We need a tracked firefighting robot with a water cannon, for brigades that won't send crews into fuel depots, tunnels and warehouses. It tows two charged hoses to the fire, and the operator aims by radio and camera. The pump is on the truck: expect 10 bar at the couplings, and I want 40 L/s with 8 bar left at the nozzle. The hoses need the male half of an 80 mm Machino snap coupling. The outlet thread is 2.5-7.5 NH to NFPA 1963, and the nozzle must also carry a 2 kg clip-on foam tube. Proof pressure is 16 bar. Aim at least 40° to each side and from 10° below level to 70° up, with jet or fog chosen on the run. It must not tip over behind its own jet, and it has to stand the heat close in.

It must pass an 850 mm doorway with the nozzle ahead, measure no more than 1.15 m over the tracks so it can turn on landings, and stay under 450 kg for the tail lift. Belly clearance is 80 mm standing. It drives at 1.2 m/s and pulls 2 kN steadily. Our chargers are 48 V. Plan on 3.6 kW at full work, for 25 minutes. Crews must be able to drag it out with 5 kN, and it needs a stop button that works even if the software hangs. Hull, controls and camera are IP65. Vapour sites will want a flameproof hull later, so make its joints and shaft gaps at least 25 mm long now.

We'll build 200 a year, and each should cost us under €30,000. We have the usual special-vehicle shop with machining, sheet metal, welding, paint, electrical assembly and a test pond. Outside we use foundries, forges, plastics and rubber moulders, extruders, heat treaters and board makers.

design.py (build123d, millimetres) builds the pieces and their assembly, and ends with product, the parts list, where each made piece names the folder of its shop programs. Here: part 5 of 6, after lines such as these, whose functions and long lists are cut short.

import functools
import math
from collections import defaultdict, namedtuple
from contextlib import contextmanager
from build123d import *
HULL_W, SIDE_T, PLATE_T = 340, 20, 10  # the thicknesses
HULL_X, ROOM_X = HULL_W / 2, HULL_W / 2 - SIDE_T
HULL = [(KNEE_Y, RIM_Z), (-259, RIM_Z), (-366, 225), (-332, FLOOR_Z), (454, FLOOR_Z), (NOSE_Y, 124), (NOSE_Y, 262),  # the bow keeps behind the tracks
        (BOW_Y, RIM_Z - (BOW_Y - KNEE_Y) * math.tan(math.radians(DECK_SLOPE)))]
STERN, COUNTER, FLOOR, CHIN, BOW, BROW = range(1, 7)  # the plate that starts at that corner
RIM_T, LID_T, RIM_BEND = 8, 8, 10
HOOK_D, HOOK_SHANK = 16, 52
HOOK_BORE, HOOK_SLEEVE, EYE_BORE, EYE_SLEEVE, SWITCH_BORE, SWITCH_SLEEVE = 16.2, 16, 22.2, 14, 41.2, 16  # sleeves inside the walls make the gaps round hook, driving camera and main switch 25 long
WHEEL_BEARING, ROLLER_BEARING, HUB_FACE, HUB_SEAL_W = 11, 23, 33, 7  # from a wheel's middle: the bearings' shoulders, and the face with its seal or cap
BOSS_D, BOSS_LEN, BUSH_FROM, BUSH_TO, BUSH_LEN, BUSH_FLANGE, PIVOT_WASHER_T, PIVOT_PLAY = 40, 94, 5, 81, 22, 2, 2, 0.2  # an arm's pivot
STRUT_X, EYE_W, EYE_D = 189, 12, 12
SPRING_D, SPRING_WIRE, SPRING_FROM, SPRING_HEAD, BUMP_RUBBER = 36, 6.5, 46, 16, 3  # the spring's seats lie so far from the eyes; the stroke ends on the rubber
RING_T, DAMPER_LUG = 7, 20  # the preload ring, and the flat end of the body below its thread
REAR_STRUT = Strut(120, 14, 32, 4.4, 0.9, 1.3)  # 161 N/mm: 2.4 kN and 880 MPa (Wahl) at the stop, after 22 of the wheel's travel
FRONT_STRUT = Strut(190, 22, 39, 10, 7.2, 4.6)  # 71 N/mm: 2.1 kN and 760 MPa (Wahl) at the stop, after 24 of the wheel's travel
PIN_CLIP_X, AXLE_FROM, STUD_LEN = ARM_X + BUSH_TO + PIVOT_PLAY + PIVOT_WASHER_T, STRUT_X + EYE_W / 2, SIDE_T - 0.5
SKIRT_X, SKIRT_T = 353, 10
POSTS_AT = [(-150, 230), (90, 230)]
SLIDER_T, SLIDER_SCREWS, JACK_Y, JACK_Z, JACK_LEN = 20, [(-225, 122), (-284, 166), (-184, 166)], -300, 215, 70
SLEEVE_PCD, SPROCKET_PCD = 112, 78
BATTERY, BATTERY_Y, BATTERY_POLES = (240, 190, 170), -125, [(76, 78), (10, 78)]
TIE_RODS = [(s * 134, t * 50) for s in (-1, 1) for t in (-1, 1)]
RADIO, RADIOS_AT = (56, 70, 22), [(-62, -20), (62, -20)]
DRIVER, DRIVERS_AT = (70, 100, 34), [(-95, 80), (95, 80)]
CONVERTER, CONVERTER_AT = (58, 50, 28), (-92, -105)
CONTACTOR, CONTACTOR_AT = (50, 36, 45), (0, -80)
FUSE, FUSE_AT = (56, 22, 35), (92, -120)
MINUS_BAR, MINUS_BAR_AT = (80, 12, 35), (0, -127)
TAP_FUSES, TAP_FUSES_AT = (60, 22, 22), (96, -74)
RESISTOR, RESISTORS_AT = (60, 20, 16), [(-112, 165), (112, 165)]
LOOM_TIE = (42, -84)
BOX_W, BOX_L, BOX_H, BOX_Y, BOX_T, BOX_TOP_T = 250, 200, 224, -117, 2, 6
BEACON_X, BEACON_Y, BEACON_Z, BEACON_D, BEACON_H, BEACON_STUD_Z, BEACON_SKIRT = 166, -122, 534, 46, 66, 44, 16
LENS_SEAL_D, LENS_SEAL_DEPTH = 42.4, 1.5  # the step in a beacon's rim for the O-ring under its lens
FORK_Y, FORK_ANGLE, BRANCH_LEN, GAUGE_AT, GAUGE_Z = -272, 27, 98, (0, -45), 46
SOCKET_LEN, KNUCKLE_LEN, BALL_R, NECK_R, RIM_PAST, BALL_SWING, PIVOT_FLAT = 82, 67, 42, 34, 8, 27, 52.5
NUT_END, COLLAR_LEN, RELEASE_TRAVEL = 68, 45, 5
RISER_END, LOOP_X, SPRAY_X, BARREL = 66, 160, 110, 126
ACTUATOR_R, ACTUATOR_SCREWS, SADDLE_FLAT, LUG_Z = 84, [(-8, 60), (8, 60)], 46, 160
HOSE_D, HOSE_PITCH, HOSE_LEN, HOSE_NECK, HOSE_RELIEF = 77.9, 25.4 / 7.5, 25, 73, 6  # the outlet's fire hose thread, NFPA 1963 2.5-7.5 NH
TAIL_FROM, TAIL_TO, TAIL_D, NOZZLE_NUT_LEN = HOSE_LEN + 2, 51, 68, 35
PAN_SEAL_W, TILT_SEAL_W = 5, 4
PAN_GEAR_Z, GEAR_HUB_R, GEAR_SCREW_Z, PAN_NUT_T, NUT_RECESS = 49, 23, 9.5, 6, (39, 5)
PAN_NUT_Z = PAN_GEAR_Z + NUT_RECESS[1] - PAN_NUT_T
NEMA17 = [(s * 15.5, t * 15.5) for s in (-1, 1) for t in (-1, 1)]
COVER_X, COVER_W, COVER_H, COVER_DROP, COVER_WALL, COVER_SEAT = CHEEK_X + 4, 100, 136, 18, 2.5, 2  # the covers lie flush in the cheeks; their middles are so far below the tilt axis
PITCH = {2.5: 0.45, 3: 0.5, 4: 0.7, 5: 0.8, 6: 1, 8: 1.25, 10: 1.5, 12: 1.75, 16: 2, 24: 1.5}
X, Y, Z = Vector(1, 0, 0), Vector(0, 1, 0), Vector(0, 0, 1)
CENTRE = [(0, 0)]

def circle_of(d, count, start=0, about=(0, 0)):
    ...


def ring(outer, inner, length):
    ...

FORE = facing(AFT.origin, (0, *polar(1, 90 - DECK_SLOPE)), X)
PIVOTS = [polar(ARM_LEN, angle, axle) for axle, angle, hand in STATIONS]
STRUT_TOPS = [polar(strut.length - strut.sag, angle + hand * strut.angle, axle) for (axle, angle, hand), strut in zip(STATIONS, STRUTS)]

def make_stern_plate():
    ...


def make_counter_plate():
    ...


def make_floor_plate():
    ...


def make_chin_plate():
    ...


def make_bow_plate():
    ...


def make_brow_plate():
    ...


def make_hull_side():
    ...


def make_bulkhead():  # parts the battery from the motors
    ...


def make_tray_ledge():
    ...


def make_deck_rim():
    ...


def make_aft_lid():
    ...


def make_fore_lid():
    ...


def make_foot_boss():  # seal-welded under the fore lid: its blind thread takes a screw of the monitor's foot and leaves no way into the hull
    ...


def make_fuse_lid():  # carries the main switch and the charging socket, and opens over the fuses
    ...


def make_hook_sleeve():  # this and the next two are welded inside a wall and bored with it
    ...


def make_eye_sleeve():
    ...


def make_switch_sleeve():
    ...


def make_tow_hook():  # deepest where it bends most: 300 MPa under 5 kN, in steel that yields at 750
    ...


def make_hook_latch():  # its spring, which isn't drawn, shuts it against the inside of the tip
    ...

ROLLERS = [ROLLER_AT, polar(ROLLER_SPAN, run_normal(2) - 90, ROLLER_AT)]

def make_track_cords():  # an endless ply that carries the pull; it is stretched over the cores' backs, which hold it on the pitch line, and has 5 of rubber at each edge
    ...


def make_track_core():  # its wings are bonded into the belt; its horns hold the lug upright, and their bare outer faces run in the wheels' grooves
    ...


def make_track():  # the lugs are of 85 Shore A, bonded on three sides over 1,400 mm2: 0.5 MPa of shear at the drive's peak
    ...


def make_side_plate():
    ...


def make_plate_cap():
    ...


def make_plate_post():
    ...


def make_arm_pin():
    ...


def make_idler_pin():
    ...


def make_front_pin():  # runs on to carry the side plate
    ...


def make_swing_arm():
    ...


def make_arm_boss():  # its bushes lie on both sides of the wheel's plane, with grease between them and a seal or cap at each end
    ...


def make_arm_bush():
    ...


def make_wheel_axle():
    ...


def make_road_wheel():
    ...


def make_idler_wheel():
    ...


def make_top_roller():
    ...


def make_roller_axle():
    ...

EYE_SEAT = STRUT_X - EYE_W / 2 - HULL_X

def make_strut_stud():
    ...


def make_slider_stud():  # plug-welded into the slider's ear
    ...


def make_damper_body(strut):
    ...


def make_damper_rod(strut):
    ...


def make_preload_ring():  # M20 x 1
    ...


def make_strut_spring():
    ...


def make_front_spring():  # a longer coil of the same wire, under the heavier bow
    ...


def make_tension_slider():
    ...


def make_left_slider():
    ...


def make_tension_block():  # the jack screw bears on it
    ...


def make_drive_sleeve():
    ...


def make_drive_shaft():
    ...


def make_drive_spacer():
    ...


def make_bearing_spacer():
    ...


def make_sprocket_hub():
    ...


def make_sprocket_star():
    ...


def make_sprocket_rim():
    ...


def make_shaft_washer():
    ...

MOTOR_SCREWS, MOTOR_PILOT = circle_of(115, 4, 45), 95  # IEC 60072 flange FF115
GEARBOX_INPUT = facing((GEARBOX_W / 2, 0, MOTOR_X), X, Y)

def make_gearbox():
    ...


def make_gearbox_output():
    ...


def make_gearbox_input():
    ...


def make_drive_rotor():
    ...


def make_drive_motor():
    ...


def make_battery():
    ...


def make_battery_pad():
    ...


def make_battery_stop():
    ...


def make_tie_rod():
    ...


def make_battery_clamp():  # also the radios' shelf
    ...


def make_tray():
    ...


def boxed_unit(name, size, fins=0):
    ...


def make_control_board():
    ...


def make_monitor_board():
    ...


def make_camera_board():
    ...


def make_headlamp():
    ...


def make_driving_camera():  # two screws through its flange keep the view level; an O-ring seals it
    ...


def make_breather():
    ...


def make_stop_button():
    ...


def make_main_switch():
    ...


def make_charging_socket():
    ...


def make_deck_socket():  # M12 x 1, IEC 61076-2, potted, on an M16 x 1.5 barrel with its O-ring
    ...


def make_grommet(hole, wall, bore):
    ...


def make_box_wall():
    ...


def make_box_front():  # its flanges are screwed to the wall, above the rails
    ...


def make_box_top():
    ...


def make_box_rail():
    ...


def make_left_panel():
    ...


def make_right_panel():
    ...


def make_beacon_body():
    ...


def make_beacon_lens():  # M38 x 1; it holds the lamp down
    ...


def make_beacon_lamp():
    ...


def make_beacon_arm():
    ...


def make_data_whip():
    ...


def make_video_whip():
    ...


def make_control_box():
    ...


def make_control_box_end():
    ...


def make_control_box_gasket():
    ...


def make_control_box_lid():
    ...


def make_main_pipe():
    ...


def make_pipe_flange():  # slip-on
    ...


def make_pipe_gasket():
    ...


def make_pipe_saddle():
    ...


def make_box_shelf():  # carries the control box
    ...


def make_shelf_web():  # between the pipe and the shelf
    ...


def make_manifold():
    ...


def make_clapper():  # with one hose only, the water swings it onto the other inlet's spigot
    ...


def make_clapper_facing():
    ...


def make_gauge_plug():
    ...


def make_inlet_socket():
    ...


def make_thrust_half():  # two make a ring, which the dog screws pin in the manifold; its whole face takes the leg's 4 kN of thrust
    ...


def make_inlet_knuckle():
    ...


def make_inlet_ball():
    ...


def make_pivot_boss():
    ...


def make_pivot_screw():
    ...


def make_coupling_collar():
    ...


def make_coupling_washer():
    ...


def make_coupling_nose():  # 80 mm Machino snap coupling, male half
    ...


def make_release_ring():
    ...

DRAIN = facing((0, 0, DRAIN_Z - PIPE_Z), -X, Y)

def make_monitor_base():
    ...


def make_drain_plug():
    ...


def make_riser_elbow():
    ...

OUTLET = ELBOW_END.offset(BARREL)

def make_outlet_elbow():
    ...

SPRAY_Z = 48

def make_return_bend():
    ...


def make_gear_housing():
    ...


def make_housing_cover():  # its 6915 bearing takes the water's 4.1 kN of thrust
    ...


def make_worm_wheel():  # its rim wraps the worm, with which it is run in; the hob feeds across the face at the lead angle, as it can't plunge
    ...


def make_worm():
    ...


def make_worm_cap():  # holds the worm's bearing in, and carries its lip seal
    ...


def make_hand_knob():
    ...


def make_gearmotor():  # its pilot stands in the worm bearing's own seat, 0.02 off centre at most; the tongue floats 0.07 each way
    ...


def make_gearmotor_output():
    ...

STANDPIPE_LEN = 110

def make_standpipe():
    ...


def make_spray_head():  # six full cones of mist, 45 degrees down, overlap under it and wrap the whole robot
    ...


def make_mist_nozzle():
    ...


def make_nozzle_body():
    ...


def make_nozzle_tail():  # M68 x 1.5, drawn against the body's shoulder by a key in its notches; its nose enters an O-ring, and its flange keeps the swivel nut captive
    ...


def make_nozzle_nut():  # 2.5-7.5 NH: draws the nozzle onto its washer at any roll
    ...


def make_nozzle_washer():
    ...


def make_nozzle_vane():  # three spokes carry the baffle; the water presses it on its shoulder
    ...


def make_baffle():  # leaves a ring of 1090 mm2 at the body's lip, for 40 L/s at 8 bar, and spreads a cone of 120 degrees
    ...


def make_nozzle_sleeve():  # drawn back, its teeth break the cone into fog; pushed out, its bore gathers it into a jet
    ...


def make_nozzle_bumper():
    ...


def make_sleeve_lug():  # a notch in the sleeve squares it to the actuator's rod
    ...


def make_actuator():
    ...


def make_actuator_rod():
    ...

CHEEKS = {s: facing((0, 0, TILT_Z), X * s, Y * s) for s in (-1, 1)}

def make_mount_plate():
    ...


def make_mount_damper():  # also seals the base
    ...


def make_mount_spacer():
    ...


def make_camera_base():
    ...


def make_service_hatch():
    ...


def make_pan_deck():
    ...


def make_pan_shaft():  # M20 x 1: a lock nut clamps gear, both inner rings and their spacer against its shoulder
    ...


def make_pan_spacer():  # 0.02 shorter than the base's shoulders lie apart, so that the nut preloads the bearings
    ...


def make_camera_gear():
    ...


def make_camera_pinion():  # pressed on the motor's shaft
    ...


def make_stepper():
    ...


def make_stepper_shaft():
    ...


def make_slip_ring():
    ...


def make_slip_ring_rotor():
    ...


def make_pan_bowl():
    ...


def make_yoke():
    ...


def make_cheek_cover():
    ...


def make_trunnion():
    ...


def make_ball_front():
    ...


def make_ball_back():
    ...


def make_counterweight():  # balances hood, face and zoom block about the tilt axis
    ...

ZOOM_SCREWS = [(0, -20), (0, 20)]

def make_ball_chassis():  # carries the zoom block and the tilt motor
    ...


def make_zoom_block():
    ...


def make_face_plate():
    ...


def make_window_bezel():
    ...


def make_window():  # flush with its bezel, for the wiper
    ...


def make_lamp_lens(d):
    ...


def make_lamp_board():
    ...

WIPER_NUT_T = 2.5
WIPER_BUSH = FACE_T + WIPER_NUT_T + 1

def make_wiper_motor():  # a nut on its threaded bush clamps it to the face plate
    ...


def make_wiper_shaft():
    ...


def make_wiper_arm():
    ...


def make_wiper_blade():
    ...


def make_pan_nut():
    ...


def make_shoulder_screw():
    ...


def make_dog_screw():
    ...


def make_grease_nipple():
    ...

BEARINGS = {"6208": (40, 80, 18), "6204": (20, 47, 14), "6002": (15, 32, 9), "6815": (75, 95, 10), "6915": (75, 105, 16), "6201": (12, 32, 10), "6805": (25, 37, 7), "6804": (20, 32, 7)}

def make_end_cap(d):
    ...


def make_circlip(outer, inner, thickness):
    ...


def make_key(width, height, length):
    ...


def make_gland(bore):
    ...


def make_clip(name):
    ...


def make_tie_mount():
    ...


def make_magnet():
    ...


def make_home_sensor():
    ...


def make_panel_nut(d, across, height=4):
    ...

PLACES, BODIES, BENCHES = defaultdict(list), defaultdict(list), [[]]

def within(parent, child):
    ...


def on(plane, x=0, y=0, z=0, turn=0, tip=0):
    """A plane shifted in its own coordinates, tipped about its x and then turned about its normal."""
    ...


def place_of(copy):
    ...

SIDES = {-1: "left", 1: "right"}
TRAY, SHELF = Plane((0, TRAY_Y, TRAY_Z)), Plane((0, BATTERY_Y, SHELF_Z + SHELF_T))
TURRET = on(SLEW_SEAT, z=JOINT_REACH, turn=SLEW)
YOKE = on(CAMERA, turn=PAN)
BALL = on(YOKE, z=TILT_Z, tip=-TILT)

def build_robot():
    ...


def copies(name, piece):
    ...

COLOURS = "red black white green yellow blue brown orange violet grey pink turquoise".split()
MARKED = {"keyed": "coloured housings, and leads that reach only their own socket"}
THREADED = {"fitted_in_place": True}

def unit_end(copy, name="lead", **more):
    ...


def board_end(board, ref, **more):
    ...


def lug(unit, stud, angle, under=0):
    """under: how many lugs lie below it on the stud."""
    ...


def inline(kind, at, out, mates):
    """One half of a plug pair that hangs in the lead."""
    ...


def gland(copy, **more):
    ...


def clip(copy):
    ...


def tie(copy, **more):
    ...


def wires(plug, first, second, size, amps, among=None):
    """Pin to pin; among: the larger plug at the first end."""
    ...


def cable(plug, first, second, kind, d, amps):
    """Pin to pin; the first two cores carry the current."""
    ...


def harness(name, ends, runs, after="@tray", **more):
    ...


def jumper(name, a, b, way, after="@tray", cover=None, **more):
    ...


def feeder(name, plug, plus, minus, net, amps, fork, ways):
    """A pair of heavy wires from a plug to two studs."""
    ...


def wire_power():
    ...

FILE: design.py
def wire_drive(s, k):
    side, driver, motor = SIDES[s].title(), f"Servo driver-{k}", f"Drive motor-{k}"
    studs = (lug("Contactor", 0, 125), lug("Minus bar", 0, 110)) if s < 0 else (lug("Contactor", 0, 45, 1), lug("Minus bar", 3, 70))
    trunk, plus = (130, 72) if s < 0 else (120, 80)
    feeder(f"{side} driver lead", unit_end(driver, "supply"), *studs, "DRIVE", 35, ((s * 28, 190, 295), Y), ([trunk], [plus], [120, (s * 40, 120, 285)]))
    phases = [[f"{side.upper()}_{phase}", f"motor.{n}", f"plug.{n}", f"6 mm2 silicone {colour}", 38] for n, (phase, colour) in enumerate(zip("UVW", COLOURS[3:]), 1)]
    brake = [[f"{side.upper()}_BRAKE{n}", f"motor.{n + 3}", f"brake.{n}", f"AWG22 {COLOURS[n - 1]}", 0.5] for n in (1, 2)]
    harness(f"{side} motor lead", {"motor": unit_end(motor, "power", pitch=5), "plug": unit_end(driver, "motor", pitch=9), "brake": unit_end(driver, "brake")},
            [["motor", 100, "fork"], ["fork", 67 if s < 0 else 61, "plug"], ["fork", 65, "brake"]], holds={"fork": {"at": on(place_of(driver), -6 - 12 * s, -82, 68).origin, "along": (0, 1, 0.5)}},
            wires=phases + brake)
    jumper(f"{side} encoder lead", unit_end(motor, "encoder"), unit_end(driver, "encoder"), [160], cables=[cable("encoder", "a", "b", "4x0.14 screened cable", 4.4, 0.1)])
    jumper(f"{side} control lead", board_end("Control", f"J{11 + k}"), unit_end(driver, "control"), [80 if s < 0 else 115], cover="twisted", wires=wires("driver", "a", "b", "AWG24", 0.5))
    jumper(f"{side} resistor lead", unit_end(f"Brake resistor-{k}"), unit_end(driver, "resistor", **MARKED), [70],
           wires=[[f"{side.upper()}_DUMP{n}", f"a.{n}", f"b.{n}", "AWG18 silicone white", 3] for n in (1, 2)])
    jumper(f"{side} headlamp lead", board_end("Control", f"J{7 + 2 * k}"), unit_end(f"Headlamp-{k}"), [150], cables=[cable("headlamp", "a", "b", "2x0.34 cable", 4.6, 0.2)])


def wire_loom(s, k):
    """From the control board through the bulkhead to a radio, a beacon, and the battery's manager or the camera. Plug pairs under the aft lid let it come off with its leads."""
    kind, loom, tail = "Data" if s < 0 else "Video", f"{SIDES[s].title()} aft loom", f"{SIDES[s].title()} beacon tail"
    beacon_pair, camera_pair = ("Micro-Fit 2x1", (s * 72, -85, 330)), ("Micro-Fit 2x3", (25, -115, 330))
    ends = {"j1": board_end("Control", f"J{2 + 2 * k}"), "radio": unit_end(f"{kind} radio-1", "link"),
            "j2": board_end("Control", f"J{4 * k - 1}"), "beacon": inline(*beacon_pair, Y, f"{tail}.a"), "j3": board_end("Control", f"J{2 + 3 * k}")}
    holds = {"tie": {"tie": "Tray-1", "at": on(TRAY, s * LOOM_TIE[0], LOOM_TIE[1], 6.5).origin, "along": Y}, "fork": {"at": (s * 92, -2, 324), "along": Y}}
    runs = [["j1", 80 if s < 0 else 90, "tie"], ["j2", 74 if s < 0 else 80, "tie"], ["j3", 85 if s < 0 else 73, "tie"], {"via": ["tie", 180, (s * 92, 16, 322), "fork"], "cover": "ties"},
            ["fork", 120, "radio"], ["fork", 82, "beacon"]]
    beacon_cable, camera_cable = ("2x0.34 grey cable", 6, 0.1), ("6x0.34 screened cable", 6.5, 2)
    cables = [cable(f"{kind.lower()} radio", "j1", "radio", f"{3 + k}x0.14 screened cable", 4.7, 0.4), cable("beacon", "j2", "beacon", *beacon_cable)]
    if s < 0:
        ends["battery"] = unit_end("Battery-1", "CAN")
        runs.append(["fork", 70, "battery"])
        cables.append(cable("CAN", "j3", "battery", "3x0.14 screened cable", 4.2, 0.05))
    else:
        ends["camera"] = inline(*camera_pair, Y, "Camera tail.a")
        runs.append(["fork", 135, "camera"])
        cables.append(cable("camera", "j3", "camera", *camera_cable))
        jumper("Camera tail", inline(*camera_pair, -Y, f"{loom}.camera"), unit_end("Camera socket-1"), [160], cover="twisted", wires=wires("camera", "a", "b", "AWG22", 1.5))
        jumper("Camera lead", unit_end("Camera socket-1", "plug"), board_end("Camera", "J1", **THREADED), [220, (62, -165, 490), (15, -160, 530), "mount", 34], "@camera mount",
               holds={"mount": gland("Gland M16-4", after="@camera")}, cables=[cable("camera", "a", "b", *camera_cable)])
    harness(loom, ends, runs, holds=holds, cables=cables)
    socket = f"Deck socket-{1 + k}"
    jumper(tail, inline(*beacon_pair, -Y, f"{loom}.beacon"), unit_end(socket), [130], cover="twisted", wires=wires("beacon", "a", "b", "AWG22", 0.1))
    harness(f"{SIDES[s].title()} beacon lead", {"a": unit_end(socket, "plug", exit=Y), "b": unit_end(f"Beacon lamp-{k}", **THREADED)},
            [{"via": ["a", 380, (s * 95, -18, 437), (s * 114, 12, 426), (s * 143, -20, 420), (s * 165, -55, 446), (s * 177, -95, 488), "can"], "cover": "grey conduit 7"}, ["can", 50, "b"]],
            "@aft lid", holds={"can": gland(f"Conduit gland-{2 + k}", after=f"Beacon lens-{k}")}, cables=[cable("beacon", "a", "b", *beacon_cable)])
    jumper(f"{kind} aerial lead", unit_end(f"{kind} radio-1", "aerial"), unit_end(f"{kind} whip-1", "aerial"), [125, (s * 138, -140, 315)],
           cables=[{"kind": "coax RG316", "d": 2.5, "from": "a", "to": "b"}])


def wire_monitor():
    after, motor_cable, supply_cable, stop_cable = "@control box", ("6x0.5 robot cable", 6.7, 2.3), ("4x0.75 twisted pair cable", 6.5, 5), ("4x0.34 cable", 5, 0.1)
    jumper("Monitor tail", board_end("Control", "J2"), unit_end("Power socket-1"), [230], cover="twisted", wires=wires("monitor", "a", "b", "0.75 mm2", 5))
    jumper("Stop tail", board_end("Control", "J16"), unit_end("Deck socket-1"), [230], cover="sleeve", wires=wires("stop", "a", "b", "AWG22", 0.1))
    harness("Monitor supply", {"a": unit_end("Power socket-1", "plug", exit=-FORE.y_dir), "b": board_end("Monitor", "J1", **THREADED)},
            [{"via": ["a", 155, "box"], "cover": "grey sleeve"}, ["box", 86, "b"]], after, holds={"box": gland("Gland M16-3")}, cables=[cable("monitor", "a", "b", *supply_cable)])
    harness("Stop lead", {"a": unit_end("Deck socket-1", "plug", exit=-FORE.y_dir), "b": unit_end("Stop button-1", pitch=5)},
            [{"via": ["a", 175, "box"], "cover": "grey conduit 7"}, ["box", 225, "b"]], after, holds={"box": gland("Conduit gland-2")}, cables=[cable("stop", "a", "b", *stop_cable)])
    jumper("Slew lead", board_end("Monitor", "J2", **THREADED), unit_end("Gearmotor-1"), [135, "box", 160], after,
           holds={"box": gland("Gland M16-2")}, cables=[cable("slew", "a", "b", *motor_cable)])
    jumper("Elevation lead", board_end("Monitor", "J3", **THREADED), unit_end("Gearmotor-2"), [130, "box", 275, "riser", 275, on(TURRET, 25, 80, -60).origin], after,
           holds={"box": gland("Gland M16-1"), "riser": clip("Cable clip-1")}, cables=[cable("lift", "a", "b", *motor_cable)])
    harness("Nozzle lead", {"a": board_end("Monitor", "J4", **THREADED), "b": unit_end("Actuator-1")},
            [["a", 130, "box"], {"via": ["box", 245, "riser", 380, (-34, 362, 635), (-22, 385, 580), (5, 420, 590), "barrel", 292, (-116, 447, 850), "b"], "cover": "grey conduit 7"}], after,
            holds={"box": gland("Conduit gland-1"), "riser": clip("Conduit clip-1"), "barrel": clip("Conduit clip-2")}, cables=[cable("pattern", "a", "b", "2x0.75 grey robot cable", 6, 1)])


def wire_camera():
    fine = "AWG28 PTFE"
    jumper("Pan lead", board_end("Camera", "J2"), unit_end("Stepper-1"), [100], "Camera board-1", "twisted", wires=wires("pan", "a", "b", "AWG26", 0.4))
    jumper("Slip ring tail", board_end("Camera", "J3"), unit_end("Slip ring-1", pitch=0.8), [80], "Camera board-1", wires=wires("slip ring", "a", "b", fine, 0.6))
    units = {"tilt": unit_end("Stepper-2"), "zoom": unit_end("Zoom block-1"), "lamp": board_end("Lamp", "J1"), "wiper": unit_end("Wiper motor-1", pitch=6, after="@face"), "home": unit_end("Home sensor-1")}
    runs, holds = [], {"ball": tie("Tie mount-5"), "front": tie("Tie mount-6")}
    for k, (s, end, length) in enumerate(((-1, "ball", 105), (1, "tilt", 175)), 1):  # the stepper's chopped phases have the right cheek to themselves, apart from the video line
        bowl, cheek = f"{SIDES[s]} bowl", f"{SIDES[s]} cheek"
        holds |= {bowl: tie(f"Tie mount-{k}", after="@pan drive"), cheek: tie(f"Tie mount-{k + 2}")}
        rise = [on(YOKE, s * x, y, z).origin for x, y, z in ((72, 14, 135), (80, 14, 154), (87, 10, 168))]
        runs.append(["ring", 105, on(YOKE, s * 12, 2, 112).origin, bowl, 120, *rise, cheek, length, on(BALL, s * 70).origin, on(BALL, s * 42).origin, end])
    runs += [["ball", 65, on(BALL, -27, 0, 42).origin, "zoom"], ["ball", 47, "front"], ["front", 70, "lamp"], ["front", 56, "wiper"],
             ["left cheek", 85, on(within(YOKE, CHEEKS[-1]), 27, 0, COVER_X + 3).origin, "home"]]
    harness("Ball loom", {"ring": unit_end("Slip ring rotor-1", pitch=0.8), **units}, runs, "@ball chassis", holds=holds,
            wires=[wire for name in units for wire in wires(name, "ring", name, fine, 0.4, "slip ring")])


def wire_robot():
    wire_power()
    for k, s in enumerate(SIDES, 1):
        wire_drive(s, k)
        wire_loom(s, k)
    jumper("Driving camera lead", board_end("Control", "J10"), unit_end("Driving camera-1"), [125], cables=[cable("eye", "a", "b", "3x0.25 screened cable", 4.8, 0.05)])
    wire_monitor()
    wire_camera()


# ======== Pieces

STEEL, S355, C45, TEMPERED = "mild steel S235", "structural steel S355", "steel C45", "alloy steel 42CrMo4"
STAINLESS, BRONZE = "stainless steel 304", "phosphor bronze"
ALLOY, SHEET_ALLOY, CAST_ALLOY = "aluminium 6061-T6", "aluminium 5052-H32", "aluminium A356"
SILVER, RED, WHITE, BLACK = "#b9aea4 paint", "#c4161c paint", "white paint", "black paint"
ZINC, BRIGHT, GLOSS, RUBBER = "zinc steel", "stainless steel", "#151517 paint", "black rubber"
MADE = [
    (STEEL, SILVER, ["Hull side", "Floor plate", "Counter plate", "Stern plate", "Chin plate", "Bow plate", "Brow plate", "Bulkhead", "Battery stop", "Tray ledge",
        "Deck rim", "Aft lid", "Fore lid", "Foot boss", "Fuse lid", "Side plate", "Hook sleeve", "Eye sleeve", "Switch sleeve"]),
    (S355, BLACK, ["Swing arm", "Arm boss", "Wheel axle"]),
    (S355, ZINC, ["Tension slider", "Left slider", "Slider stud", "Plate post"]),
    (STEEL, RED, ["Control box", "Control box end", "Control box lid"]),
    (STEEL, ZINC, ["Tension block", "Tie rod", "Battery clamp", "Shaft washer", "Counterweight", "Drive sleeve"]),
    (TEMPERED, "chrome", ["Arm pin", "Idler pin", "Front pin"]),
    (TEMPERED, ZINC, ["Strut stud"]),
    (C45, ZINC, ["Roller axle"]),
    (C45, "blackened steel", ["Track core"]),
    (C45, BLACK, ["Road wheel", "Idler wheel", "Top roller", "Sprocket hub", "Sprocket rim"]),
    ("wear steel 450 HB", BLACK, ["Sprocket star"]),
    (TEMPERED, "blackened steel", ["Drive shaft"]),
    (BRONZE, "bronze", ["Arm bush", "Thrust half", "Worm wheel"]),
    ("case-hardening steel 16MnCr5", "steel", ["Worm"]),
    (STAINLESS, SILVER, ["Box wall", "Box front", "Box top", "Left panel", "Right panel"]),
    (STAINLESS, BRIGHT, ["Plate cap", "Drive spacer", "Bearing spacer", "Pan spacer", "Beacon body", "Beacon arm", "Main pipe", "Pipe flange",
        "Pipe saddle", "Box shelf", "Shelf web", "Clapper", "Standpipe", "Mount plate", "Mount spacer", "Pan shaft", "Trunnion"]),
    (STAINLESS, RED, ["Gauge plug"]),
    ("stainless steel 420", BRIGHT, ["Pivot screw"]),
    (SHEET_ALLOY, "aluminium", ["Tray", "Pan deck", "Ball chassis"]),
    (SHEET_ALLOY, WHITE, ["Service hatch"]),
    (SHEET_ALLOY, RED, ["Worm cap"]),
    (SHEET_ALLOY, GLOSS, ["Wiper arm"]),
    (ALLOY, "aluminium", ["Preload ring", "Box rail", "Coupling collar", "Coupling nose", "Release ring", "Nozzle tail", "Nozzle vane", "Baffle"]),
    (ALLOY, GLOSS, ["Inlet socket", "Inlet knuckle", "Inlet ball", "Pivot boss", "Drain plug", "Hand knob", "Spray head", "Nozzle body", "Nozzle nut", "Nozzle sleeve", "Sleeve lug"]),
    (ALLOY, RED, ["Gear housing", "Housing cover"]),
    (ALLOY, WHITE, ["Pan bowl", "Face plate", "Window bezel"]),
    (CAST_ALLOY, RED, ["Manifold", "Monitor base", "Riser elbow", "Return bend", "Outlet elbow"]),
    (CAST_ALLOY, WHITE, ["Camera base", "Yoke", "Cheek cover", "Ball front", "Ball back"]),
    ("brass C360", "brass", ["Camera gear", "Camera pinion"]),
    ("PC", "#9c0f1c plastic", ["Beacon lens"]),
    ("rubber CR", RUBBER, ["Track", "Battery pad", "Mount damper"]),
    ("rubber EPDM", RUBBER, ["Pipe gasket", "Coupling washer", "Nozzle washer", "Clapper facing", "Nozzle bumper", "Wiper blade"]),
    ("foam", RUBBER, ["Control box gasket"]),
    ("spring steel", BLACK, ["Strut spring", "Front spring"]),
    ("FR4", "green plastic", ["Control board", "Monitor board", "Camera board", "Lamp board"]),
]
SERVO = "brushless servo motor 100 frame, 48 V 1.5 kW 3000 rpm, with encoder and spring-applied brake"
REDUCER = "right-angle planetary gearbox 20:1, keyed hollow output"
DAMPER, FRONT_DAMPER = (f"oil damper for a coil-over strut, {strut.length} between eyes, with bump rubber" for strut in (REAR_STRUT, FRONT_STRUT))
GEARMOTOR = "sealed DC gear motor 42 mm, 24 V 40 W 100 rpm, with multi-turn absolute encoder"
ACTUATOR = "sealed linear actuator 24 V 400 N, 16 stroke, with limit switches"
STEPPER = "stepper motor NEMA 17 x 34, 0.26 N m 0.4 A"
SLIP_RING = "capsule slip ring 22 mm, 12 ways 2 A"
WIPER_MOTOR = "micro gear motor 12 mm, 12 V 20 rpm, with end switches, an M8 x 0.75 mounting bush and a sealed, knurled shaft"
TOW_HOOK = "drop-forged shank hook M16 with spring latch, shank 52 long and plain for its first 26, grade 80, working load 1 t, zinc plated"


def thread(d, z0, z1, points=CENTRE, plane=Plane.XY, male=False, pitch=None):
    return [{"male": male, "d": d, "pitch": pitch or PITCH[d], "from": plane.from_local_coords((*at, z0)), "to": plane.from_local_coords((*at, z1))} for at in points]


BARREL_THREAD, WHIP_THREAD = thread(24, 0, -10, male=True), thread(12, 0, -LID_T, male=True)
GLAND_THREAD, DAMPER_THREAD = thread(16, 0, -8, male=True, pitch=1.5), thread(20, DAMPER_LUG + 4, SPRING_FROM + 8, male=True, pitch=1)
BOUGHT = {
    "Drive motor": {"bought": SERVO, "finish": BLACK, "grams": 5900},
    "Drive rotor": {"bought": SERVO, "finish": "steel", "grams": 300},
    "Gearbox": {"bought": REDUCER, "finish": "grey paint", "grams": 5600,
                "threads": thread(8, ROOM_X, ROOM_X - 16, circle_of(SLEEVE_PCD, 4, 45)) + thread(8, 0, -18, MOTOR_SCREWS, GEARBOX_INPUT)},
    "Gearbox input": {"bought": REDUCER, "finish": "steel", "grams": 200},
    "Gearbox output": {"bought": REDUCER, "finish": "steel", "grams": 700},
    "Tow hook": {"bought": TOW_HOOK, "finish": ZINC, "material": TEMPERED, "grams": 325, "threads": thread(HOOK_D, -PLATE_T - HOOK_SLEEVE, -HOOK_SHANK, plane=Plane.YZ, male=True)},
    "Hook latch": {"bought": TOW_HOOK, "finish": ZINC, "material": "steel DC01", "grams": 12},
    "Damper body": {"bought": DAMPER, "finish": "chrome", "material": "steel C45", "grams": 130, "threads": DAMPER_THREAD},
    "Damper rod": {"bought": DAMPER, "finish": "chrome", "material": "steel C45", "grams": 70},
    "Front damper body": {"bought": FRONT_DAMPER, "finish": "chrome", "material": "steel C45", "grams": 230, "threads": DAMPER_THREAD},
    "Front damper rod": {"bought": FRONT_DAMPER, "finish": "chrome", "material": "steel C45", "grams": 75},
    "Bump rubber": {"bought": DAMPER, "finish": RUBBER, "material": "rubber", "grams": 1},
    "Front bump rubber": {"bought": FRONT_DAMPER, "finish": RUBBER, "material": "rubber", "grams": 1},
    "Track cords": {"bought": "endless aramid cord fabric belt, rubberised, 2220 x 140 x 2", "finish": RUBBER, "material": "fabric", "grams": 600},
    "Gearmotor": {"bought": GEARMOTOR, "finish": BLACK, "grams": 720},
    "Gearmotor output": {"bought": GEARMOTOR, "finish": "steel", "grams": 35},
    "Actuator": {"bought": ACTUATOR, "finish": BLACK, "grams": 750},
    "Actuator rod": {"bought": ACTUATOR, "finish": BLACK, "grams": 80, "threads": thread(6, LUG_Z - 7, LUG_Z - 21)},
    "Stepper": {"bought": STEPPER, "finish": BLACK, "grams": 225, "threads": thread(3, 0, -6, NEMA17)},
    "Stepper shaft": {"bought": STEPPER, "finish": "steel", "grams": 5},
    "Slip ring": {"bought": SLIP_RING, "finish": "black plastic", "grams": 20},
    "Slip ring rotor": {"bought": SLIP_RING, "finish": "black plastic", "grams": 5},
    "Wiper motor": {"bought": WIPER_MOTOR, "finish": "steel", "grams": 14, "threads": thread(8, 1, WIPER_BUSH, male=True, pitch=0.75)},
    "Wiper shaft": {"bought": WIPER_MOTOR, "finish": "steel", "grams": 1},
    "Zoom block": {"bought": "zoom camera block 30x, 12 V 4 W", "finish": "black plastic", "grams": 260, "threads": thread(3, 0, 6, ZOOM_SCREWS)},
    "Window": {"bought": "coated glass disc 45 x 4", "finish": "#3a1210 plastic", "material": "glass", "grams": 16},
    "Large lens": {"bought": "LED collimator lens 21 mm", "finish": "chrome", "material": "acrylic", "grams": 2},
    "Small lens": {"bought": "LED collimator lens 13.5 mm", "finish": "chrome", "material": "acrylic", "grams": 1},
    "Battery": {"bought": "lithium-ion battery pack 48 V 40 Ah, 120 A, in a steel case, with protection board, thermistor and a fused charging port", "finish": "blue paint", "grams": 16000},
    "Servo driver": {"bought": "servo driver 48 V 50 A, 100 A peak, CAN, with two STO inputs, brake output and brake chopper", "finish": BLACK, "grams": 420},
    "Converter": {"bought": "DC converter 48 V to 24 V 240 W, fused", "finish": "aluminium", "grams": 200},
    "Contactor": {"bought": "sealed DC contactor 150 A with auxiliary contact, coil 24 V 4 W", "finish": "black plastic", "grams": 190},
    "Fuse holder": {"bought": "MIDI fuse 58 V 100 A in its holder", "finish": "black plastic", "grams": 45},
    "Precharge fuses": {"bought": "fuse block of two separate ways, M6 studs, with blade fuses 58 V 3 A", "finish": "black plastic", "grams": 40},
    "Brake resistor": {"bought": "aluminium-clad brake resistor 4.7 ohm 50 W, 500 J pulse, with leads", "finish": "aluminium", "grams": 40},
    "Minus bar": {"bought": "busbar 150 A with four M6 studs", "finish": "black plastic", "grams": 50},
    "Conduit clip": {"bought": "rubber-lined P-clip 10 mm, stainless", "finish": BRIGHT, "grams": 7},
    "Cable clip": {"bought": "rubber-lined P-clip 6 mm, stainless", "finish": BRIGHT, "grams": 5},
    "Tie mount": {"bought": "self-adhesive cable tie mount 12 x 12", "finish": "white plastic", "material": "PA6", "grams": 0.4},
    "Magnet": {"bought": "neodymium disc magnet 6 x 4", "finish": "chrome", "grams": 0.8},
    "Home sensor": {"bought": "Hall switch with leads, 3.5 mT, 12 V, open collector", "finish": "black plastic", "grams": 0.2},
    "Data radio": {"bought": "data radio 433 MHz, 24 V 3 W, RS485", "finish": "aluminium", "grams": 140},
    "Video radio": {"bought": "two-channel video transmitter 600 MHz, 24 V 8 W", "finish": BLACK, "grams": 170},
    "Data whip": {"bought": "whip antenna 433 MHz, M12 base", "finish": "chrome", "grams": 120, "threads": WHIP_THREAD},
    "Video whip": {"bought": "whip antenna 600 MHz, M12 base", "finish": BLACK, "grams": 150, "threads": WHIP_THREAD},
    "Headlamp": {"bought": "sealed LED headlamp 24 V 5 W", "finish": "chrome", "grams": 110, "threads": BARREL_THREAD},
    "Driving camera": {"bought": "sealed wide-angle camera 24 V 1 W, on a two-hole flange", "finish": BLACK, "grams": 70},
    "Breather": {"bought": "membrane breather plug M8, IP67, with flame arrester", "finish": BRIGHT, "grams": 10, "threads": thread(8, 0, -10, male=True)},
    "Mist nozzle": {"bought": "full-cone spray nozzle M8 with swirl insert, 120 degrees, 6 l/min at 8 bar", "finish": "brass", "grams": 7, "threads": thread(8, 0, -7, male=True)},
    "Stop button": {"bought": "sealed emergency stop button 24 V 3 A, two positively opening normally closed contacts", "finish": "red plastic", "grams": 70, "threads": BARREL_THREAD},
    "Main switch": {"bought": "battery isolator switch 60 V 150 A", "finish": "black plastic", "grams": 160},
    "Charging socket": {"bought": "capped charging socket 60 V 15 A", "finish": "chrome", "grams": 80, "threads": BARREL_THREAD},
    "Deck socket": {"bought": "panel socket M12, 4 ways, IP67, with leads", "finish": "chrome", "grams": 20, "threads": GLAND_THREAD},
    "Camera socket": {"bought": "panel socket M12, 8 ways, screened, IP67, with leads", "finish": "chrome", "grams": 20, "threads": GLAND_THREAD},
    "Power socket": {"bought": "panel socket M12 power, L-coded, 4 ways 16 A, IP67, with leads", "finish": "chrome", "grams": 24, "threads": GLAND_THREAD},
    "Beacon lamp": {"bought": "flashing LED module 24 V 2 W", "finish": "white plastic", "grams": 12},
    "Gland M16": {"bought": "GLAND M16", "finish": "chrome"},
    "Conduit gland": {"bought": "brass fitting M16 x 1.5 for 10 mm conduit", "finish": "chrome", "grams": 22, "threads": GLAND_THREAD},
    "Gland nut": {"bought": "gland lock nut M16 x 1.5", "finish": "chrome", "grams": 4, "threads": thread(16, 0, 4, pitch=1.5)},
    "Button nut": {"bought": "panel lock nut M24 x 1.5", "finish": "chrome", "grams": 8, "threads": thread(24, 0, 4)},
    "Wiper nut": {"bought": "panel nut M8 x 0.75, stainless", "finish": BRIGHT, "grams": 1, "threads": thread(8, 0, WIPER_NUT_T, pitch=0.75)},
    "Pan nut": {"bought": "bearing lock nut DIN 981 KM4, M20 x 1", "finish": "steel", "grams": 19, "threads": thread(20, 0, PAN_NUT_T, pitch=1)},
    "Bulkhead grommet": {"bought": "rubber grommet 40 x 8", "finish": RUBBER, "material": "rubber", "grams": 6},
    "Lead grommet": {"bought": "rubber grommet 16 x 2", "finish": RUBBER, "material": "rubber", "grams": 1},
    "Shaft seal": {"bought": "rotary shaft seal 50 x 80 x 8 FKM", "finish": RUBBER, "material": "rubber FKM", "grams": 35},
    "Hub seal 47": {"bought": "rotary shaft seal 28 x 47 x 7 NBR, with dust lip", "finish": RUBBER, "material": "rubber NBR", "grams": 14},
    "Hub seal 32": {"bought": "rotary shaft seal 20 x 32 x 7 NBR, with dust lip", "finish": RUBBER, "material": "rubber NBR", "grams": 7},
    "Pivot seal": {"bought": "grease seal 25 x 32 x 4 NBR, springless", "finish": RUBBER, "material": "rubber NBR", "grams": 2},
    "End cap 47": {"bought": "bore end cap 47 x 7, NBR on steel", "finish": RUBBER, "material": "rubber NBR", "grams": 16},
    "End cap 32": {"bought": "bore end cap 32 x 7, NBR on steel", "finish": RUBBER, "material": "rubber NBR", "grams": 8},
    "Pivot washer": {"bought": "hardened support washer DIN 988 S 20 x 28 x 2", "finish": "steel", "material": "spring steel", "grams": 4.7},
    "Worm seal": {"bought": "rotary shaft seal 10 x 22 x 6 NBR", "finish": RUBBER, "material": "rubber NBR", "grams": 4},
    "Pan seal": {"bought": "rotary shaft seal 28 x 38 x 5 NBR", "finish": RUBBER, "material": "rubber NBR", "grams": 5},
    "Tilt seal": {"bought": "rotary shaft seal 24 x 32 x 4 NBR, springless", "finish": RUBBER, "material": "rubber NBR", "grams": 2},
    "Bore circlip 80": {"bought": "circlip DIN 472 80 x 2.5", "finish": "blackened steel", "material": "spring steel", "grams": 22},
    "Circlip 75": {"bought": "circlip DIN 471 75 x 2.5", "finish": "blackened steel", "material": "spring steel", "grams": 24},
    "Circlip 20": {"bought": "circlip DIN 471 20 x 1.2", "finish": ZINC, "material": "spring steel", "grams": 1.3},
    "Circlip 15": {"bought": "circlip DIN 471 15 x 1", "finish": ZINC, "material": "spring steel", "grams": 0.7},
    "Key 12x8x40": {"bought": "parallel key DIN 6885 A 12 x 8 x 40", "finish": "steel", "grams": 28},
    "Key 8x7x32": {"bought": "parallel key DIN 6885 A 8 x 7 x 32", "finish": "steel", "grams": 13},
    "Key 6x6x14": {"bought": "parallel key DIN 6885 A 6 x 6 x 14", "finish": "steel", "grams": 5},
    "Shoulder screw": {"bought": "shoulder screw ISO 7379 12 x 12, M10", "finish": BRIGHT, "grams": 38, "threads": thread(10, -EYE_W, -EYE_W - 16, male=True)},
    "Dog screw": {"bought": "dog-point set screw DIN 915 M10 x 20, stainless", "finish": BRIGHT, "grams": 9, "threads": thread(10, 0, -15, male=True)},
    "Grease nipple": {"bought": "grease nipple DIN 71412 A M6", "finish": BRIGHT, "grams": 3, "threads": thread(6, 0, -5.5, male=True)},
    "Board spacer": {"bought": "nylon spacer 6 x 3.2 x 4", "finish": "white plastic", "material": "PA6", "grams": 0.1},
    "Aft cord": {"bought": "closed-cell sponge seal, 5 mm cord spliced to 1034 round", "finish": RUBBER, "material": "foam", "grams": 11},
    "Fore cord": {"bought": "closed-cell sponge seal, 5 mm cord spliced to 1352 round", "finish": RUBBER, "material": "foam", "grams": 14},
    "Fuse cord": {"bought": "closed-cell sponge seal, 5 mm cord spliced to 350 round", "finish": RUBBER, "material": "foam", "grams": 4},
    "Rotor sleeve": {"bought": "silicone tube 7.5 x 12.4, 8 long", "finish": RUBBER, "material": "silicone", "grams": 0.7},
    "Clapper pin": {"bought": "ISO2338 4x55", "material": STAINLESS, "finish": BRIGHT},
    "Screw M5x20": {"bought": "ISO4762 M5x20", "finish": BRIGHT},
    "Screw M10x10": {"bought": "ISO4762 M10x10", "finish": "blackened steel"},
    "Screw M10x25": {"bought": "ISO4762 M10x25", "finish": "blackened steel"},
    "Deck dowel": {"bought": "ISO2338 3x10", "material": STAINLESS, "finish": BRIGHT},
    "Lid spacer": {"bought": "stainless spacer 8 x 4.3 x 2", "finish": BRIGHT, "material": STAINLESS, "grams": 0.6},
    "Washer M6": {"bought": "ISO7089 M6", "finish": BRIGHT},
    "Washer M8": {"bought": "ISO7089 M8"},
    "Washer M10": {"bought": "ISO7089 M10"},
    "Washer M16": {"bought": "ISO7089 M16"},
    "Clinch nut M4": {"bought": "CLINCH M4"},
    "Clinch nut M5": {"bought": "CLINCH M5"},
    "Standoff": {"bought": "STANDOFF M3x8"},
    "Jam nut M8": {"bought": "ISO4035 M8"},
    "Cable bush": {"bought": "nylon flanged bush 12 x 14 x 12", "finish": "white plastic", "material": "PA6", "grams": 0.8},
    "Lock nut M10": {"bought": "ISO7040 M10", "finish": BRIGHT},
    "Lock nut M16": {"bought": "ISO7040 M16"},
    "O-ring 26x2": {"bought": "ORING 26x2"},
    "O-ring 38x2": {"bought": "ORING 38x2"},
    "O-ring 46x2": {"bought": "ORING 46x2"},
    "O-ring 65x2": {"bought": "ORING 65x2"},
    "O-ring 67x3": {"bought": "ORING 67x3"},
    "O-ring 70x3": {"bought": "ORING 70x3"},
    "O-ring 76x3": {"bought": "ORING 76x3"},
    "O-ring 81x4": {"bought": "ORING 81x4"},
    "O-ring 82x3": {"bought": "ORING 82x3"},
    "O-ring 87x3": {"bought": "ORING 87x3"},
}
STUD_THREAD, EYE_THREAD = thread(16, -3, -STUD_LEN, male=True), thread(10, EYE_SEAT + EYE_W + 2.5, EYE_SEAT + EYE_W + 14, male=True)
THREADS = {
    "Hull side": thread(16, 0, SIDE_T, [*PIVOTS[1:], *POSTS_AT, *ROLLERS, *STRUT_TOPS[1:]]),
    "Tension slider": thread(16, 0, SLIDER_T, PIVOTS[:1]), "Left slider": thread(16, 0, -SLIDER_T, PIVOTS[:1]),
    "Arm pin": STUD_THREAD, "Idler pin": STUD_THREAD, "Roller axle": STUD_THREAD,
    **dict.fromkeys(("Front pin", "Plate post"), STUD_THREAD + thread(10, SKIRT_X - HULL_X, SKIRT_X - HULL_X - 18)),
    "Strut stud": STUD_THREAD + EYE_THREAD, "Slider stud": EYE_THREAD,
    "Baffle": thread(10, -3, -24, male=True), "Preload ring": thread(20, 0, RING_T, pitch=1),
    "Plate cap": thread(10, -4, -22, male=True),
    "Pan shaft": thread(20, PAN_NUT_Z - 0.5, PAN_NUT_Z + PAN_NUT_T, male=True, pitch=1),
    "Beacon body": thread(38, BEACON_H - LENS_SEAL_DEPTH, BEACON_H - 6, pitch=1), "Beacon lens": thread(38, -1.2, -5, male=True, pitch=1),
    "Floor plate": thread(8, 0, PLATE_T, [(BATTERY_Y + y - HULL[FLOOR][0], x) for x, y in TIE_RODS]),
    "Tie rod": thread(8, -2, -PLATE_T, male=True),
    "Outlet elbow": thread(HOSE_D, HOSE_RELIEF, HOSE_LEN, plane=OUTLET, male=True, pitch=HOSE_PITCH), "Nozzle nut": thread(HOSE_D, 1, HOSE_LEN - 2, pitch=HOSE_PITCH),
    "Nozzle tail": thread(TAIL_D, NOZZLE_NUT_LEN + 2.5, TAIL_TO, male=True, pitch=1.5), "Nozzle body": thread(TAIL_D, NOZZLE_NUT_LEN + 0.5, TAIL_TO - 3, pitch=1.5),
    "Manifold": thread(10, GAUGE_Z, GAUGE_Z - 12, [GAUGE_AT]), "Gauge plug": thread(10, -2, -12, male=True),
    "Monitor base": thread(10, 48, 35, plane=DRAIN), "Drain plug": thread(10, -3, -13, male=True),
    **{piece: [t for s in SIDES for t in thread(10, s * PIVOT_FLAT, s * 42, [(0, z)], Plane.YZ)] for piece, z in (("Inlet socket", SOCKET_LEN), ("Inlet knuckle", KNUCKLE_LEN))},
    "Pivot screw": thread(10, -3, -17.4, male=True),
    "Inlet ball": thread(76, NUT_END + 4, NUT_END + 18, male=True, pitch=2),
    "Coupling collar": thread(76, 1, 16, pitch=2) + thread(74, COLLAR_LEN, 30, pitch=2),
    "Coupling nose": thread(74, COLLAR_LEN - 4, 28, male=True, pitch=2),
    "Return bend": thread(24, SPRAY_Z, 30, [(SPRAY_X, 0)]), "Spray head": thread(24, 0, 16),
    "Standpipe": thread(24, -3, -14, male=True) + thread(24, STANDPIPE_LEN + 3, STANDPIPE_LEN + 14, male=True),
}
SCREW_STANDARDS = {"Screw": "ISO4762", "Button screw": "ISO7380", "Bolt": "ISO4017", "Set screw": "ISO4026"}


def list_pieces():
    pieces = {name: {"folder": name.lower().replace(" ", "_"), "material": material, "finish": finish} for material, finish, names in MADE for name in names}
    for name, threads in THREADS.items():
        pieces[name]["threads"] = threads
    for name in PLACES:
        kind, size = name.rpartition(" ")[::2]
        if kind in SCREW_STANDARDS:
            pieces[name] = {"bought": f"{SCREW_STANDARDS[kind]} {size}", **({} if kind == "Screw" and size[:2] not in ("M3", "M4") else {"finish": BRIGHT})}
        elif size in BEARINGS:
            pieces[name] = {"bought": f"BEARING {size}"} if BEARINGS[size][0] <= 25 else {"bought": f"ball bearing {size}-2RS", "material": "bearing steel 100Cr6", "finish": "steel"}
    return pieces | BOUGHT


if __name__ == "__main__":
    build_robot()
    wire_robot()
    assembly = Compound(children=[
        *copies("Hull side", make_hull_side()),  # Hull side
        *copies("Floor plate", make_floor_plate()),  # Floor plate
        *copies("Counter plate", make_counter_plate()),  # Counter plate
        *copies("Stern plate", make_stern_plate()),  # Stern plate
        *copies("Chin plate", make_chin_plate()),  # Chin plate
        *copies("Bow plate", make_bow_plate()),  # Bow plate
        *copies("Brow plate", make_brow_plate()),  # Brow plate
        *copies("Bulkhead", make_bulkhead()),  # Bulkhead
        *copies("Battery stop", make_battery_stop()),  # Battery stop
        *copies("Tray ledge", make_tray_ledge()),  # Tray ledge
        *copies("Deck rim", make_deck_rim()),  # Deck rim
        *copies("Aft lid", make_aft_lid()),  # Aft lid
        *copies("Fore lid", make_fore_lid()),  # Fore lid
        *copies("Foot boss", make_foot_boss()),  # Foot boss
        *copies("Hook sleeve", make_hook_sleeve()),  # Hook sleeve
        *copies("Eye sleeve", make_eye_sleeve()),  # Eye sleeve
        *copies("Switch sleeve", make_switch_sleeve()),  # Switch sleeve
        *copies("Fuse lid", make_fuse_lid()),  # Fuse lid
        *copies("Side plate", make_side_plate()),  # Side plate
        *copies("Swing arm", make_swing_arm()),  # Swing arm
        *copies("Arm boss", make_arm_boss()),  # Arm boss
        *copies("Wheel axle", make_wheel_axle()),  # Wheel axle
        *copies("Tension slider", make_tension_slider()),  # Tension slider
        *copies("Left slider", make_left_slider()),  # Left slider
        *copies("Plate post", make_plate_post()),  # Plate post
        *copies("Control box", make_control_box()),  # Control box
        *copies("Control box end", make_control_box_end()),  # Control box end
        *copies("Control box lid", make_control_box_lid()),  # Control box lid
        *copies("Tension block", make_tension_block()),  # Tension block
        *copies("Tie rod", make_tie_rod()),  # Tie rod
        *copies("Battery clamp", make_battery_clamp()),  # Battery clamp
        *copies("Shaft washer", make_shaft_washer()),  # Shaft washer
        *copies("Counterweight", make_counterweight()),  # Counterweight
        *copies("Drive sleeve", make_drive_sleeve()),  # Drive sleeve
        *copies("Arm pin", make_arm_pin()),  # Arm pin
        *copies("Idler pin", make_idler_pin()),  # Idler pin
        *copies("Front pin", make_front_pin()),  # Front pin
        *copies("Strut stud", make_strut_stud()),  # Strut stud
        *copies("Slider stud", make_slider_stud()),  # Slider stud
        *copies("Roller axle", make_roller_axle()),  # Roller axle
        *copies("Road wheel", make_road_wheel()),  # Road wheel
        *copies("Idler wheel", make_idler_wheel()),  # Idler wheel
        *copies("Top roller", make_top_roller()),  # Top roller
        *copies("Sprocket hub", make_sprocket_hub()),  # Sprocket hub
        *copies("Sprocket rim", make_sprocket_rim()),  # Sprocket rim
        *copies("Sprocket star", make_sprocket_star()),  # Sprocket star
        *copies("Drive shaft", make_drive_shaft()),  # Drive shaft
        *copies("Arm bush", make_arm_bush()),  # Arm bush
        *copies("Thrust half", make_thrust_half()),  # Thrust half
        *copies("Worm wheel", make_worm_wheel()),  # Worm wheel
        *copies("Worm", make_worm()),  # Worm
        *copies("Box wall", make_box_wall()),  # Box wall
        *copies("Box front", make_box_front()),  # Box front
        *copies("Box top", make_box_top()),  # Box top
        *copies("Left panel", make_left_panel()),  # Left panel
        *copies("Right panel", make_right_panel()),  # Right panel
        *copies("Tow hook", make_tow_hook()),  # Tow hook
        *copies("Hook latch", make_hook_latch()),  # Hook latch
        *copies("Plate cap", make_plate_cap()),  # Plate cap
        *copies("Drive spacer", make_drive_spacer()),  # Drive spacer
        *copies("Bearing spacer", make_bearing_spacer()),  # Bearing spacer
        *copies("Pan spacer", make_pan_spacer()),  # Pan spacer
        *copies("Beacon body", make_beacon_body()),  # Beacon body
        *copies("Beacon arm", make_beacon_arm()),  # Beacon arm
        *copies("Main pipe", make_main_pipe()),  # Main pipe
        *copies("Pipe flange", make_pipe_flange()),  # Pipe flange
        *copies("Pipe saddle", make_pipe_saddle()),  # Pipe saddle
        *copies("Box shelf", make_box_shelf()),  # Box shelf
        *copies("Shelf web", make_shelf_web()),  # Shelf web
        *copies("Clapper", make_clapper()),  # Clapper
        *copies("Standpipe", make_standpipe()),  # Standpipe
        *copies("Mount plate", make_mount_plate()),  # Mount plate
        *copies("Mount spacer", make_mount_spacer()),  # Mount spacer
        *copies("Pan shaft", make_pan_shaft()),  # Pan shaft
        *copies("Trunnion", make_trunnion()),  # Trunnion
        *copies("Sleeve lug", make_sleeve_lug()),  # Sleeve lug

        *copies("Gauge plug", make_gauge_plug()),  # Gauge plug
        *copies("Pivot screw", make_pivot_screw()),  # Pivot screw
        *copies("Tray", make_tray()),  # Tray
        *copies("Pan deck", make_pan_deck()),  # Pan deck
        *copies("Ball chassis", make_ball_chassis()),  # Ball chassis
        *copies("Service hatch", make_service_hatch()),  # Service hatch
        *copies("Worm cap", make_worm_cap()),  # Worm cap
        *copies("Wiper arm", make_wiper_arm()),  # Wiper arm
        *copies("Preload ring", make_preload_ring()),  # Preload ring
        *copies("Box rail", make_box_rail()),  # Box rail
        *copies("Coupling collar", make_coupling_collar()),  # Coupling collar
        *copies("Coupling nose", make_coupling_nose()),  # Coupling nose
        *copies("Release ring", make_release_ring()),  # Release ring
        *copies("Nozzle vane", make_nozzle_vane()),  # Nozzle vane
        *copies("Baffle", make_baffle()),  # Baffle
        *copies("Inlet socket", make_inlet_socket()),  # Inlet socket
        *copies("Inlet knuckle", make_inlet_knuckle()),  # Inlet knuckle
        *copies("Inlet ball", make_inlet_ball()),  # Inlet ball
        *copies("Pivot boss", make_pivot_boss()),  # Pivot boss
        *copies("Drain plug", make_drain_plug()),  # Drain plug
        *copies("Hand knob", make_hand_knob()),  # Hand knob
        *copies("Spray head", make_spray_head()),  # Spray head
        *copies("Nozzle body", make_nozzle_body()),  # Nozzle body
        *copies("Nozzle tail", make_nozzle_tail()),  # Nozzle tail
        *copies("Nozzle nut", make_nozzle_nut()),  # Nozzle nut
        *copies("Nozzle sleeve", make_nozzle_sleeve()),  # Nozzle sleeve
        *copies("Gear housing", make_gear_housing()),  # Gear housing
        *copies("Housing cover", make_housing_cover()),  # Housing cover
        *copies("Pan bowl", make_pan_bowl()),  # Pan bowl
        *copies("Face plate", make_face_plate()),  # Face plate
        *copies("Window bezel", make_window_bezel()),  # Window bezel
        *copies("Manifold", make_manifold()),  # Manifold
        *copies("Monitor base", make_monitor_base()),  # Monitor base
        *copies("Riser elbow", make_riser_elbow()),  # Riser elbow
        *copies("Return bend", make_return_bend()),  # Return bend
        *copies("Outlet elbow", make_outlet_elbow()),  # Outlet elbow
        *copies("Camera base", make_camera_base()),  # Camera base
        *copies("Yoke", make_yoke()),  # Yoke
        *copies("Ball front", make_ball_front()),  # Ball front
        *copies("Ball back", make_ball_back()),  # Ball back
        *copies("Cheek cover", make_cheek_cover()),  # Cheek cover
        *copies("Camera gear", make_camera_gear()),  # Camera gear
        *copies("Camera pinion", make_camera_pinion()),  # Camera pinion
        *copies("Beacon lens", make_beacon_lens()),  # Beacon lens
        *copies("Track", make_track()),  # Track
        *copies("Track cords", make_track_cords()),  # Track cords
        *copies("Track core", make_track_core()),  # Track core
        *copies("Battery pad", make_battery_pad()),  # Battery pad
        *copies("Mount damper", make_mount_damper()),  # Mount damper
        *copies("Pipe gasket", make_pipe_gasket()),  # Pipe gasket
        *copies("Coupling washer", make_coupling_washer()),  # Coupling washer
        *copies("Nozzle washer", make_nozzle_washer()),  # Nozzle washer
        *copies("Clapper facing", make_clapper_facing()),  # Clapper facing
        *copies("Nozzle bumper", make_nozzle_bumper()),  # Nozzle bumper
        *copies("Wiper blade", make_wiper_blade()),  # Wiper blade
        *copies("Control box gasket", make_control_box_gasket()),  # Control box gasket
        *copies("Strut spring", make_strut_spring()),  # Strut spring
        *copies("Front spring", make_front_spring()),  # Front spring
        *copies("Control board", make_control_board()),  # Control board
        *copies("Monitor board", make_monitor_board()),  # Monitor board
        *copies("Camera board", make_camera_board()),  # Camera board
        *copies("Lamp board", make_lamp_board()),  # Lamp board
        *copies("Drive motor", make_drive_motor()),  # Drive motor
        *copies("Drive rotor", make_drive_rotor()),  # Drive rotor
        *copies("Gearbox", make_gearbox()),  # Gearbox
        *copies("Gearbox input", make_gearbox_input()),  # Gearbox input
        *copies("Gearbox output", make_gearbox_output()),  # Gearbox output
        *copies("Damper body", make_damper_body(REAR_STRUT)),  # Damper body
        *copies("Damper rod", make_damper_rod(REAR_STRUT)),  # Damper rod
        *copies("Front damper body", make_damper_body(FRONT_STRUT)),  # Front damper body
        *copies("Front damper rod", make_damper_rod(FRONT_STRUT)),  # Front damper rod
        *copies("Bump rubber", ring(17, 8, BUMP_RUBBER)),  # Bump rubber
        *copies("Front bump rubber", ring(17, 8, BUMP_RUBBER)),  # Front bump rubber
        *copies("Gearmotor", make_gearmotor()),  # Gearmotor
        *copies("Gearmotor output", make_gearmotor_output()),  # Gearmotor output
        *copies("Actuator", make_actuator()),  # Actuator
        *copies("Actuator rod", make_actuator_rod()),  # Actuator rod
        *copies("Stepper", make_stepper()),  # Stepper
        *copies("Stepper shaft", make_stepper_shaft()),  # Stepper shaft
        *copies("Slip ring", make_slip_ring()),  # Slip ring
        *copies("Slip ring rotor", make_slip_ring_rotor()),  # Slip ring rotor
        *copies("Wiper motor", make_wiper_motor()),  # Wiper motor
        *copies("Wiper shaft", make_wiper_shaft()),  # Wiper shaft
        *copies("Zoom block", make_zoom_block()),  # Zoom block
        *copies("Window", make_window()),  # Window
        *copies("Large lens", make_lamp_lens(20.9)),  # Large lens
        *copies("Small lens", make_lamp_lens(13.4)),  # Small lens
        *copies("Battery", make_battery()),  # Battery
        *copies("Servo driver", boxed_unit("Servo driver", DRIVER, fins=7)),  # Servo driver
        *copies("Converter", boxed_unit("Converter", CONVERTER, fins=6)),  # Converter
        *copies("Contactor", boxed_unit("Contactor", CONTACTOR)),  # Contactor
        *copies("Fuse holder", boxed_unit("Fuse holder", FUSE)),  # Fuse holder
        *copies("Precharge fuses", boxed_unit("Precharge fuses", TAP_FUSES)),  # Precharge fuses
        *copies("Brake resistor", boxed_unit("Brake resistor", RESISTOR, fins=3)),  # Brake resistor
        *copies("Minus bar", boxed_unit("Minus bar", MINUS_BAR)),  # Minus bar
        *copies("Conduit clip", make_clip("Conduit clip")),  # Conduit clip
        *copies("Cable clip", make_clip("Cable clip")),  # Cable clip
        *copies("Tie mount", make_tie_mount()),  # Tie mount
        *copies("Magnet", make_magnet()),  # Magnet
        *copies("Home sensor", make_home_sensor()),  # Home sensor
        *copies("Data radio", boxed_unit("Data radio", RADIO)),  # Data radio
        *copies("Video radio", boxed_unit("Video radio", RADIO, fins=6)),  # Video radio
        *copies("Data whip", make_data_whip()),  # Data whip
        *copies("Video whip", make_video_whip()),  # Video whip
        *copies("Headlamp", make_headlamp()),  # Headlamp
        *copies("Driving camera", make_driving_camera()),  # Driving camera
        *copies("Breather", make_breather()),  # Breather
        *copies("Mist nozzle", make_mist_nozzle()),  # Mist nozzle
        *copies("Stop button", make_stop_button()),  # Stop button
        *copies("Main switch", make_main_switch()),  # Main switch
        *copies("Charging socket", make_charging_socket()),  # Charging socket
        *copies("Deck socket", make_deck_socket()),  # Deck socket
        *copies("Camera socket", make_deck_socket()),  # Camera socket
        *copies("Power socket", make_deck_socket()),  # Power socket
        *copies("Beacon lamp", make_beacon_lamp()),  # Beacon lamp
        *copies("Gland M16", make_gland(7)),  # Gland M16
        *copies("Conduit gland", make_gland(10.2)),  # Conduit gland
        *copies("Gland nut", make_panel_nut(16, 19)),  # Gland nut
        *copies("Button nut", make_panel_nut(24, 28)),  # Button nut
        *copies("Wiper nut", make_panel_nut(8, 11, WIPER_NUT_T)),  # Wiper nut
        *copies("Pan nut", make_pan_nut()),  # Pan nut
        *copies("Bulkhead grommet", make_grommet(40, PLATE_T, 34)),  # Bulkhead grommet
        *copies("Lead grommet", make_grommet(16, BOX_T, 11)),  # Lead grommet
        *copies("Shaft seal", ring(80, 50, 8)),  # Shaft seal
        *copies("Hub seal 47", ring(47, 28, HUB_SEAL_W)),  # Hub seal 47
        *copies("Hub seal 32", ring(32, 20, HUB_SEAL_W)),  # Hub seal 32
        *copies("Pivot seal", ring(32, 24.1, 4)),  # Pivot seal
        *copies("End cap 47", make_end_cap(47)),  # End cap 47
        *copies("End cap 32", make_end_cap(32)),  # End cap 32
        *copies("Pivot washer", ring(28, 20.1, PIVOT_WASHER_T)),  # Pivot washer
        *copies("Worm seal", ring(22, 10, 6)),  # Worm seal
        *copies("Pan seal", ring(38, 28, PAN_SEAL_W)),  # Pan seal
        *copies("Tilt seal", ring(32, 23.96, TILT_SEAL_W)),  # Tilt seal
        *copies("Bore circlip 80", make_circlip(83.5, 72, 2.5)),  # Bore circlip 80
        *copies("Circlip 75", make_circlip(86, 72, 2.5)),  # Circlip 75
        *copies("Circlip 20", make_circlip(25, 19, 1.2)),  # Circlip 20
        *copies("Circlip 15", make_circlip(19.5, 14.3, 1)),  # Circlip 15
        *copies("Key 12x8x40", make_key(12, 8, 40)),  # Key 12x8x40
        *copies("Key 8x7x32", make_key(8, 7, 32)),  # Key 8x7x32
        *copies("Key 6x6x14", make_key(6, 6, 14)),  # Key 6x6x14
        *copies("Shoulder screw", make_shoulder_screw()),  # Shoulder screw
        *copies("Dog screw", make_dog_screw()),  # Dog screw
        *copies("Grease nipple", make_grease_nipple()),  # Grease nipple
